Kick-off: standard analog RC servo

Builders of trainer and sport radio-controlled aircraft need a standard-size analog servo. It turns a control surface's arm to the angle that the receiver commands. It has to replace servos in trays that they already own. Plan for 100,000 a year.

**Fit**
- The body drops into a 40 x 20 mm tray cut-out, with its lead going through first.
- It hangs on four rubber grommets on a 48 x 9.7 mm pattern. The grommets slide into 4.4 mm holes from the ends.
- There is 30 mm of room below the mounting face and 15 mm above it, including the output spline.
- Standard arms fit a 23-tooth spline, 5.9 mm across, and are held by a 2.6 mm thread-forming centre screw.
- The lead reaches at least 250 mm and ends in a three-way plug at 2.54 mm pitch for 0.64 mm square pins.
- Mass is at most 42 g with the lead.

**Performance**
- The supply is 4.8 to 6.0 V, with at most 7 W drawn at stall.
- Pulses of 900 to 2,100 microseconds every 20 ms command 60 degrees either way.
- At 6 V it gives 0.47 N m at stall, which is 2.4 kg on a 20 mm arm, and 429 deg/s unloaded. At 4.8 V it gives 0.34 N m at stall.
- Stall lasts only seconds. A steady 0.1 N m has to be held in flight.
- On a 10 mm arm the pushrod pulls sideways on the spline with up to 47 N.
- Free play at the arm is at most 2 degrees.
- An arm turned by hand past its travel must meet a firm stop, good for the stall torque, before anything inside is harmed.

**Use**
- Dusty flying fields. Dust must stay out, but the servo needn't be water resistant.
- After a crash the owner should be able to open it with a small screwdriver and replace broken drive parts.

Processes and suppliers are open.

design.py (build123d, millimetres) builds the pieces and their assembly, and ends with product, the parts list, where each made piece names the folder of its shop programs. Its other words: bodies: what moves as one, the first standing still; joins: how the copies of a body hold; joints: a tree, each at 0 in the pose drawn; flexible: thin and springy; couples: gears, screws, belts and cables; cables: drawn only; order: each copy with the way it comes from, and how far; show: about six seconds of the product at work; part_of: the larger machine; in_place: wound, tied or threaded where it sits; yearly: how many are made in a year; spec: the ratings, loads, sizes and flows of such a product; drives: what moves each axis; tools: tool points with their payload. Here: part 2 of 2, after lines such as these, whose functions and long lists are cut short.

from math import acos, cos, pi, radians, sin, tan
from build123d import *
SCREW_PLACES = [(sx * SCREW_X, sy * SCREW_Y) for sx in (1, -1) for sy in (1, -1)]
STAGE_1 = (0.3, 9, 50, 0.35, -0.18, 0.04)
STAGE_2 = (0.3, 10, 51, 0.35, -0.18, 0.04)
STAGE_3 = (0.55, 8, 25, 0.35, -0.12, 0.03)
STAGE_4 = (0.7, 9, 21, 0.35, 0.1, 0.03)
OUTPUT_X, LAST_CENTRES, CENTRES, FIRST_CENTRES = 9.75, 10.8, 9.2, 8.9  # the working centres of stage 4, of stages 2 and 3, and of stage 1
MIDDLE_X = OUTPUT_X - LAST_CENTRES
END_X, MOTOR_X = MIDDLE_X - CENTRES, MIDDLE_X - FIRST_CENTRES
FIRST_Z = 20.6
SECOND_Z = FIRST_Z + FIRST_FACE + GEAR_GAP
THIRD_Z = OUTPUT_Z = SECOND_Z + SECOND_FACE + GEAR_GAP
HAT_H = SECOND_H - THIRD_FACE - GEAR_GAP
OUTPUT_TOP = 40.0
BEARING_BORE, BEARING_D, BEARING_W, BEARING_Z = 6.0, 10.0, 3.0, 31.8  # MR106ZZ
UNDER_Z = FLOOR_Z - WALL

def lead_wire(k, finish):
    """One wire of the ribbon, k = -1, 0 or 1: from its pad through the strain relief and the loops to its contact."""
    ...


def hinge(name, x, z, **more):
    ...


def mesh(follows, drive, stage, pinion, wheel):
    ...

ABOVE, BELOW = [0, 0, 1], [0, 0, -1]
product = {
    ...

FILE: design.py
    "bodies": {
        "case": ["Middle body-1"],
        "output": ["Output gear-1", "Bearing inner ring-1", "Potentiometer shaft-1"],
        "third gear": ["Third gear-1"],
        "second gear": ["Second gear-1"],
        "first gear": ["First gear-1"],
        "rotor": ["Motor shaft-1", "Motor pinion-1"],
    },
    "joins": [
        # Light presses; the pins are also shut in between their seats, the bearing between cover and output gear,
        # and the potentiometer between gear floor and board.
        ["Middle pin-1", "Middle body-1", "press"],
        ["End pin-1", "Middle body-1", "press"],
        ["Bearing outer ring-1", "Gear cover-1", "press"],
        ["Motor pinion-1", "Motor shaft-1", "press"],
        ["Potentiometer-1", "Middle body-1", "press"],
        ["Motor-1", "Middle body-1", "glue"],
        ["Motor-1", "Control board-1", "solder"],
        ["Potentiometer-1", "Control board-1", "solder"],
        ["Label-1", "Gear cover-1", "glue"],
    ],
    "joints": [
        hinge("output", OUTPUT_X, BEARING_Z, range=[-60, 60]),  # the commanded travel; turned by hand, it meets its stops at 90 either way
        hinge("third gear", MIDDLE_X, THIRD_Z),
        hinge("second gear", END_X, SECOND_Z + HAT_H),
        hinge("first gear", MIDDLE_X, FIRST_Z),
        hinge("rotor", MOTOR_X, UNDER_Z),
    ],
    # Teeth, pins and journal run in grease, which is not drawn
    "couples": [
        mesh("third gear", "output", STAGE_4, "Third gear-1", "Output gear-1"),
        mesh("second gear", "third gear", STAGE_3, "Second gear-1", "Third gear-1"),
        mesh("first gear", "second gear", STAGE_2, "First gear-1", "Second gear-1"),
        mesh("rotor", "first gear", STAGE_1, "Motor pinion-1", "First gear-1"),
    ],
    # Such a servo has no continuous rating: "rated" is its stall torque at 4.8 V, for seconds only; it holds about 0.1 N m for long
    "drives": [{"joint": "output", "by": ["Motor-1", "Motor shaft-1"], "rated": 0.34, "peak": 0.47, "speed": 429, "brake": False}],
    # The arms ship loose, so the tool point is the spline's end; the payload is the stall force on a 20 mm arm
    "tools": [{"on": "Output gear-1", "at": [OUTPUT_X, 0, OUTPUT_TOP], "payload_kg": 2.4}],
    # Supply rail: 4.8 to 6 V from the receiver, 1.13 A at stall; red and brown wires to J1.2 and J1.3.
    # Command: 900 to 2100 us pulses every 20 ms, longer is clockwise; yellow wire to J1.1 and the input buffer U3.
    # Reference rail: 3.3 V, 3 mA from the regulator U5, for the logic and the potentiometer RV1, whose terminals stand in the board.
    # Motor M1: H-bridge Q2 to Q5 (5 A), terminals soldered into the board. No brake; it stops when the pulses do.
    # When a stall outlasts a few seconds, the board holds M1 to about 0.36 A until the arm is free.
    "cables": [lead_wire(-1, "#f5a905 plastic"), lead_wire(0, "#d8321c plastic"), lead_wire(1, "#4a2420 plastic")],
    # Motor and potentiometer are soldered to the board in a jig, and neutral is trimmed with the flats held at centre.
    # The bottom cover goes on before the gears, so that it backs the potentiometer as the output gear is pushed on.
    "order": [
        {"put": ["Middle body-1"]},
        {"put": ["End pin-1", "Middle pin-1"], "from": ABOVE, "travel": 10},
        {"group": "drive", "steps": [
            {"put": ["Motor-1", "Motor shaft-1"]},
            {"put": ["Motor pinion-1"], "from": ABOVE, "travel": 5},
            {"put": ["Control board-1"], "from": BELOW, "travel": 5},
            {"put": ["Potentiometer-1", "Potentiometer shaft-1"], "from": ABOVE, "travel": 20},
        ]},
        {"put": ["@drive"], "from": BELOW, "travel": 30},
        {"put": ["Strain relief-1"], "from": BELOW, "travel": 6},
        {"put": ["Bottom cover-1"], "from": BELOW, "travel": 8},
        {"put": ["First gear-1"], "from": ABOVE, "travel": 15},
        {"put": ["Second gear-1"], "from": ABOVE, "travel": 14},
        {"put": ["Output gear-1"], "from": ABOVE, "travel": 12},
        {"put": ["Third gear-1"], "from": ABOVE, "travel": 18},
        {"group": "top", "steps": [
            {"put": ["Gear cover-1"]},
            {"put": ["Bearing outer ring-1", "Bearing inner ring-1"], "from": BELOW, "travel": 14},
        ]},
        {"put": ["@top"], "from": ABOVE, "travel": 20},
        {"put": [f"Case screw-{n}" for n in range(1, len(SCREW_PLACES) + 1)], "from": BELOW, "travel": 32},
        {"put": ["Label-1"], "from": ABOVE, "travel": 8},
        {"put": ["Plug housing-1", "Plug contact-1", "Plug contact-2", "Plug contact-3"], "from": ABOVE, "travel": 20},
        {"put": ["Twist tie-1"], "in_place": "tied"},
    ],
    "show": [
        {"move": {"output": 60}, "seconds": 1.2},
        {"move": {"output": -60}, "seconds": 2.0},
        {"move": {"output": 25}, "seconds": 1.4},
        {"move": {"output": -25}, "seconds": 0.9},
        {"move": {"output": 0}, "seconds": 0.5},
    ],
    "spec": {
        "grams": 38,
        "volts": 6,
        "watts": 7,  # at stall
        "loads": [{"joint": "output", "newton_metres": 0.47}, {"on": "Output gear-1", "newtons": 47, "way": [0, 1, 0], "at": [OUTPUT_X, 0, OUTPUT_TOP - 2]}],
    },
}
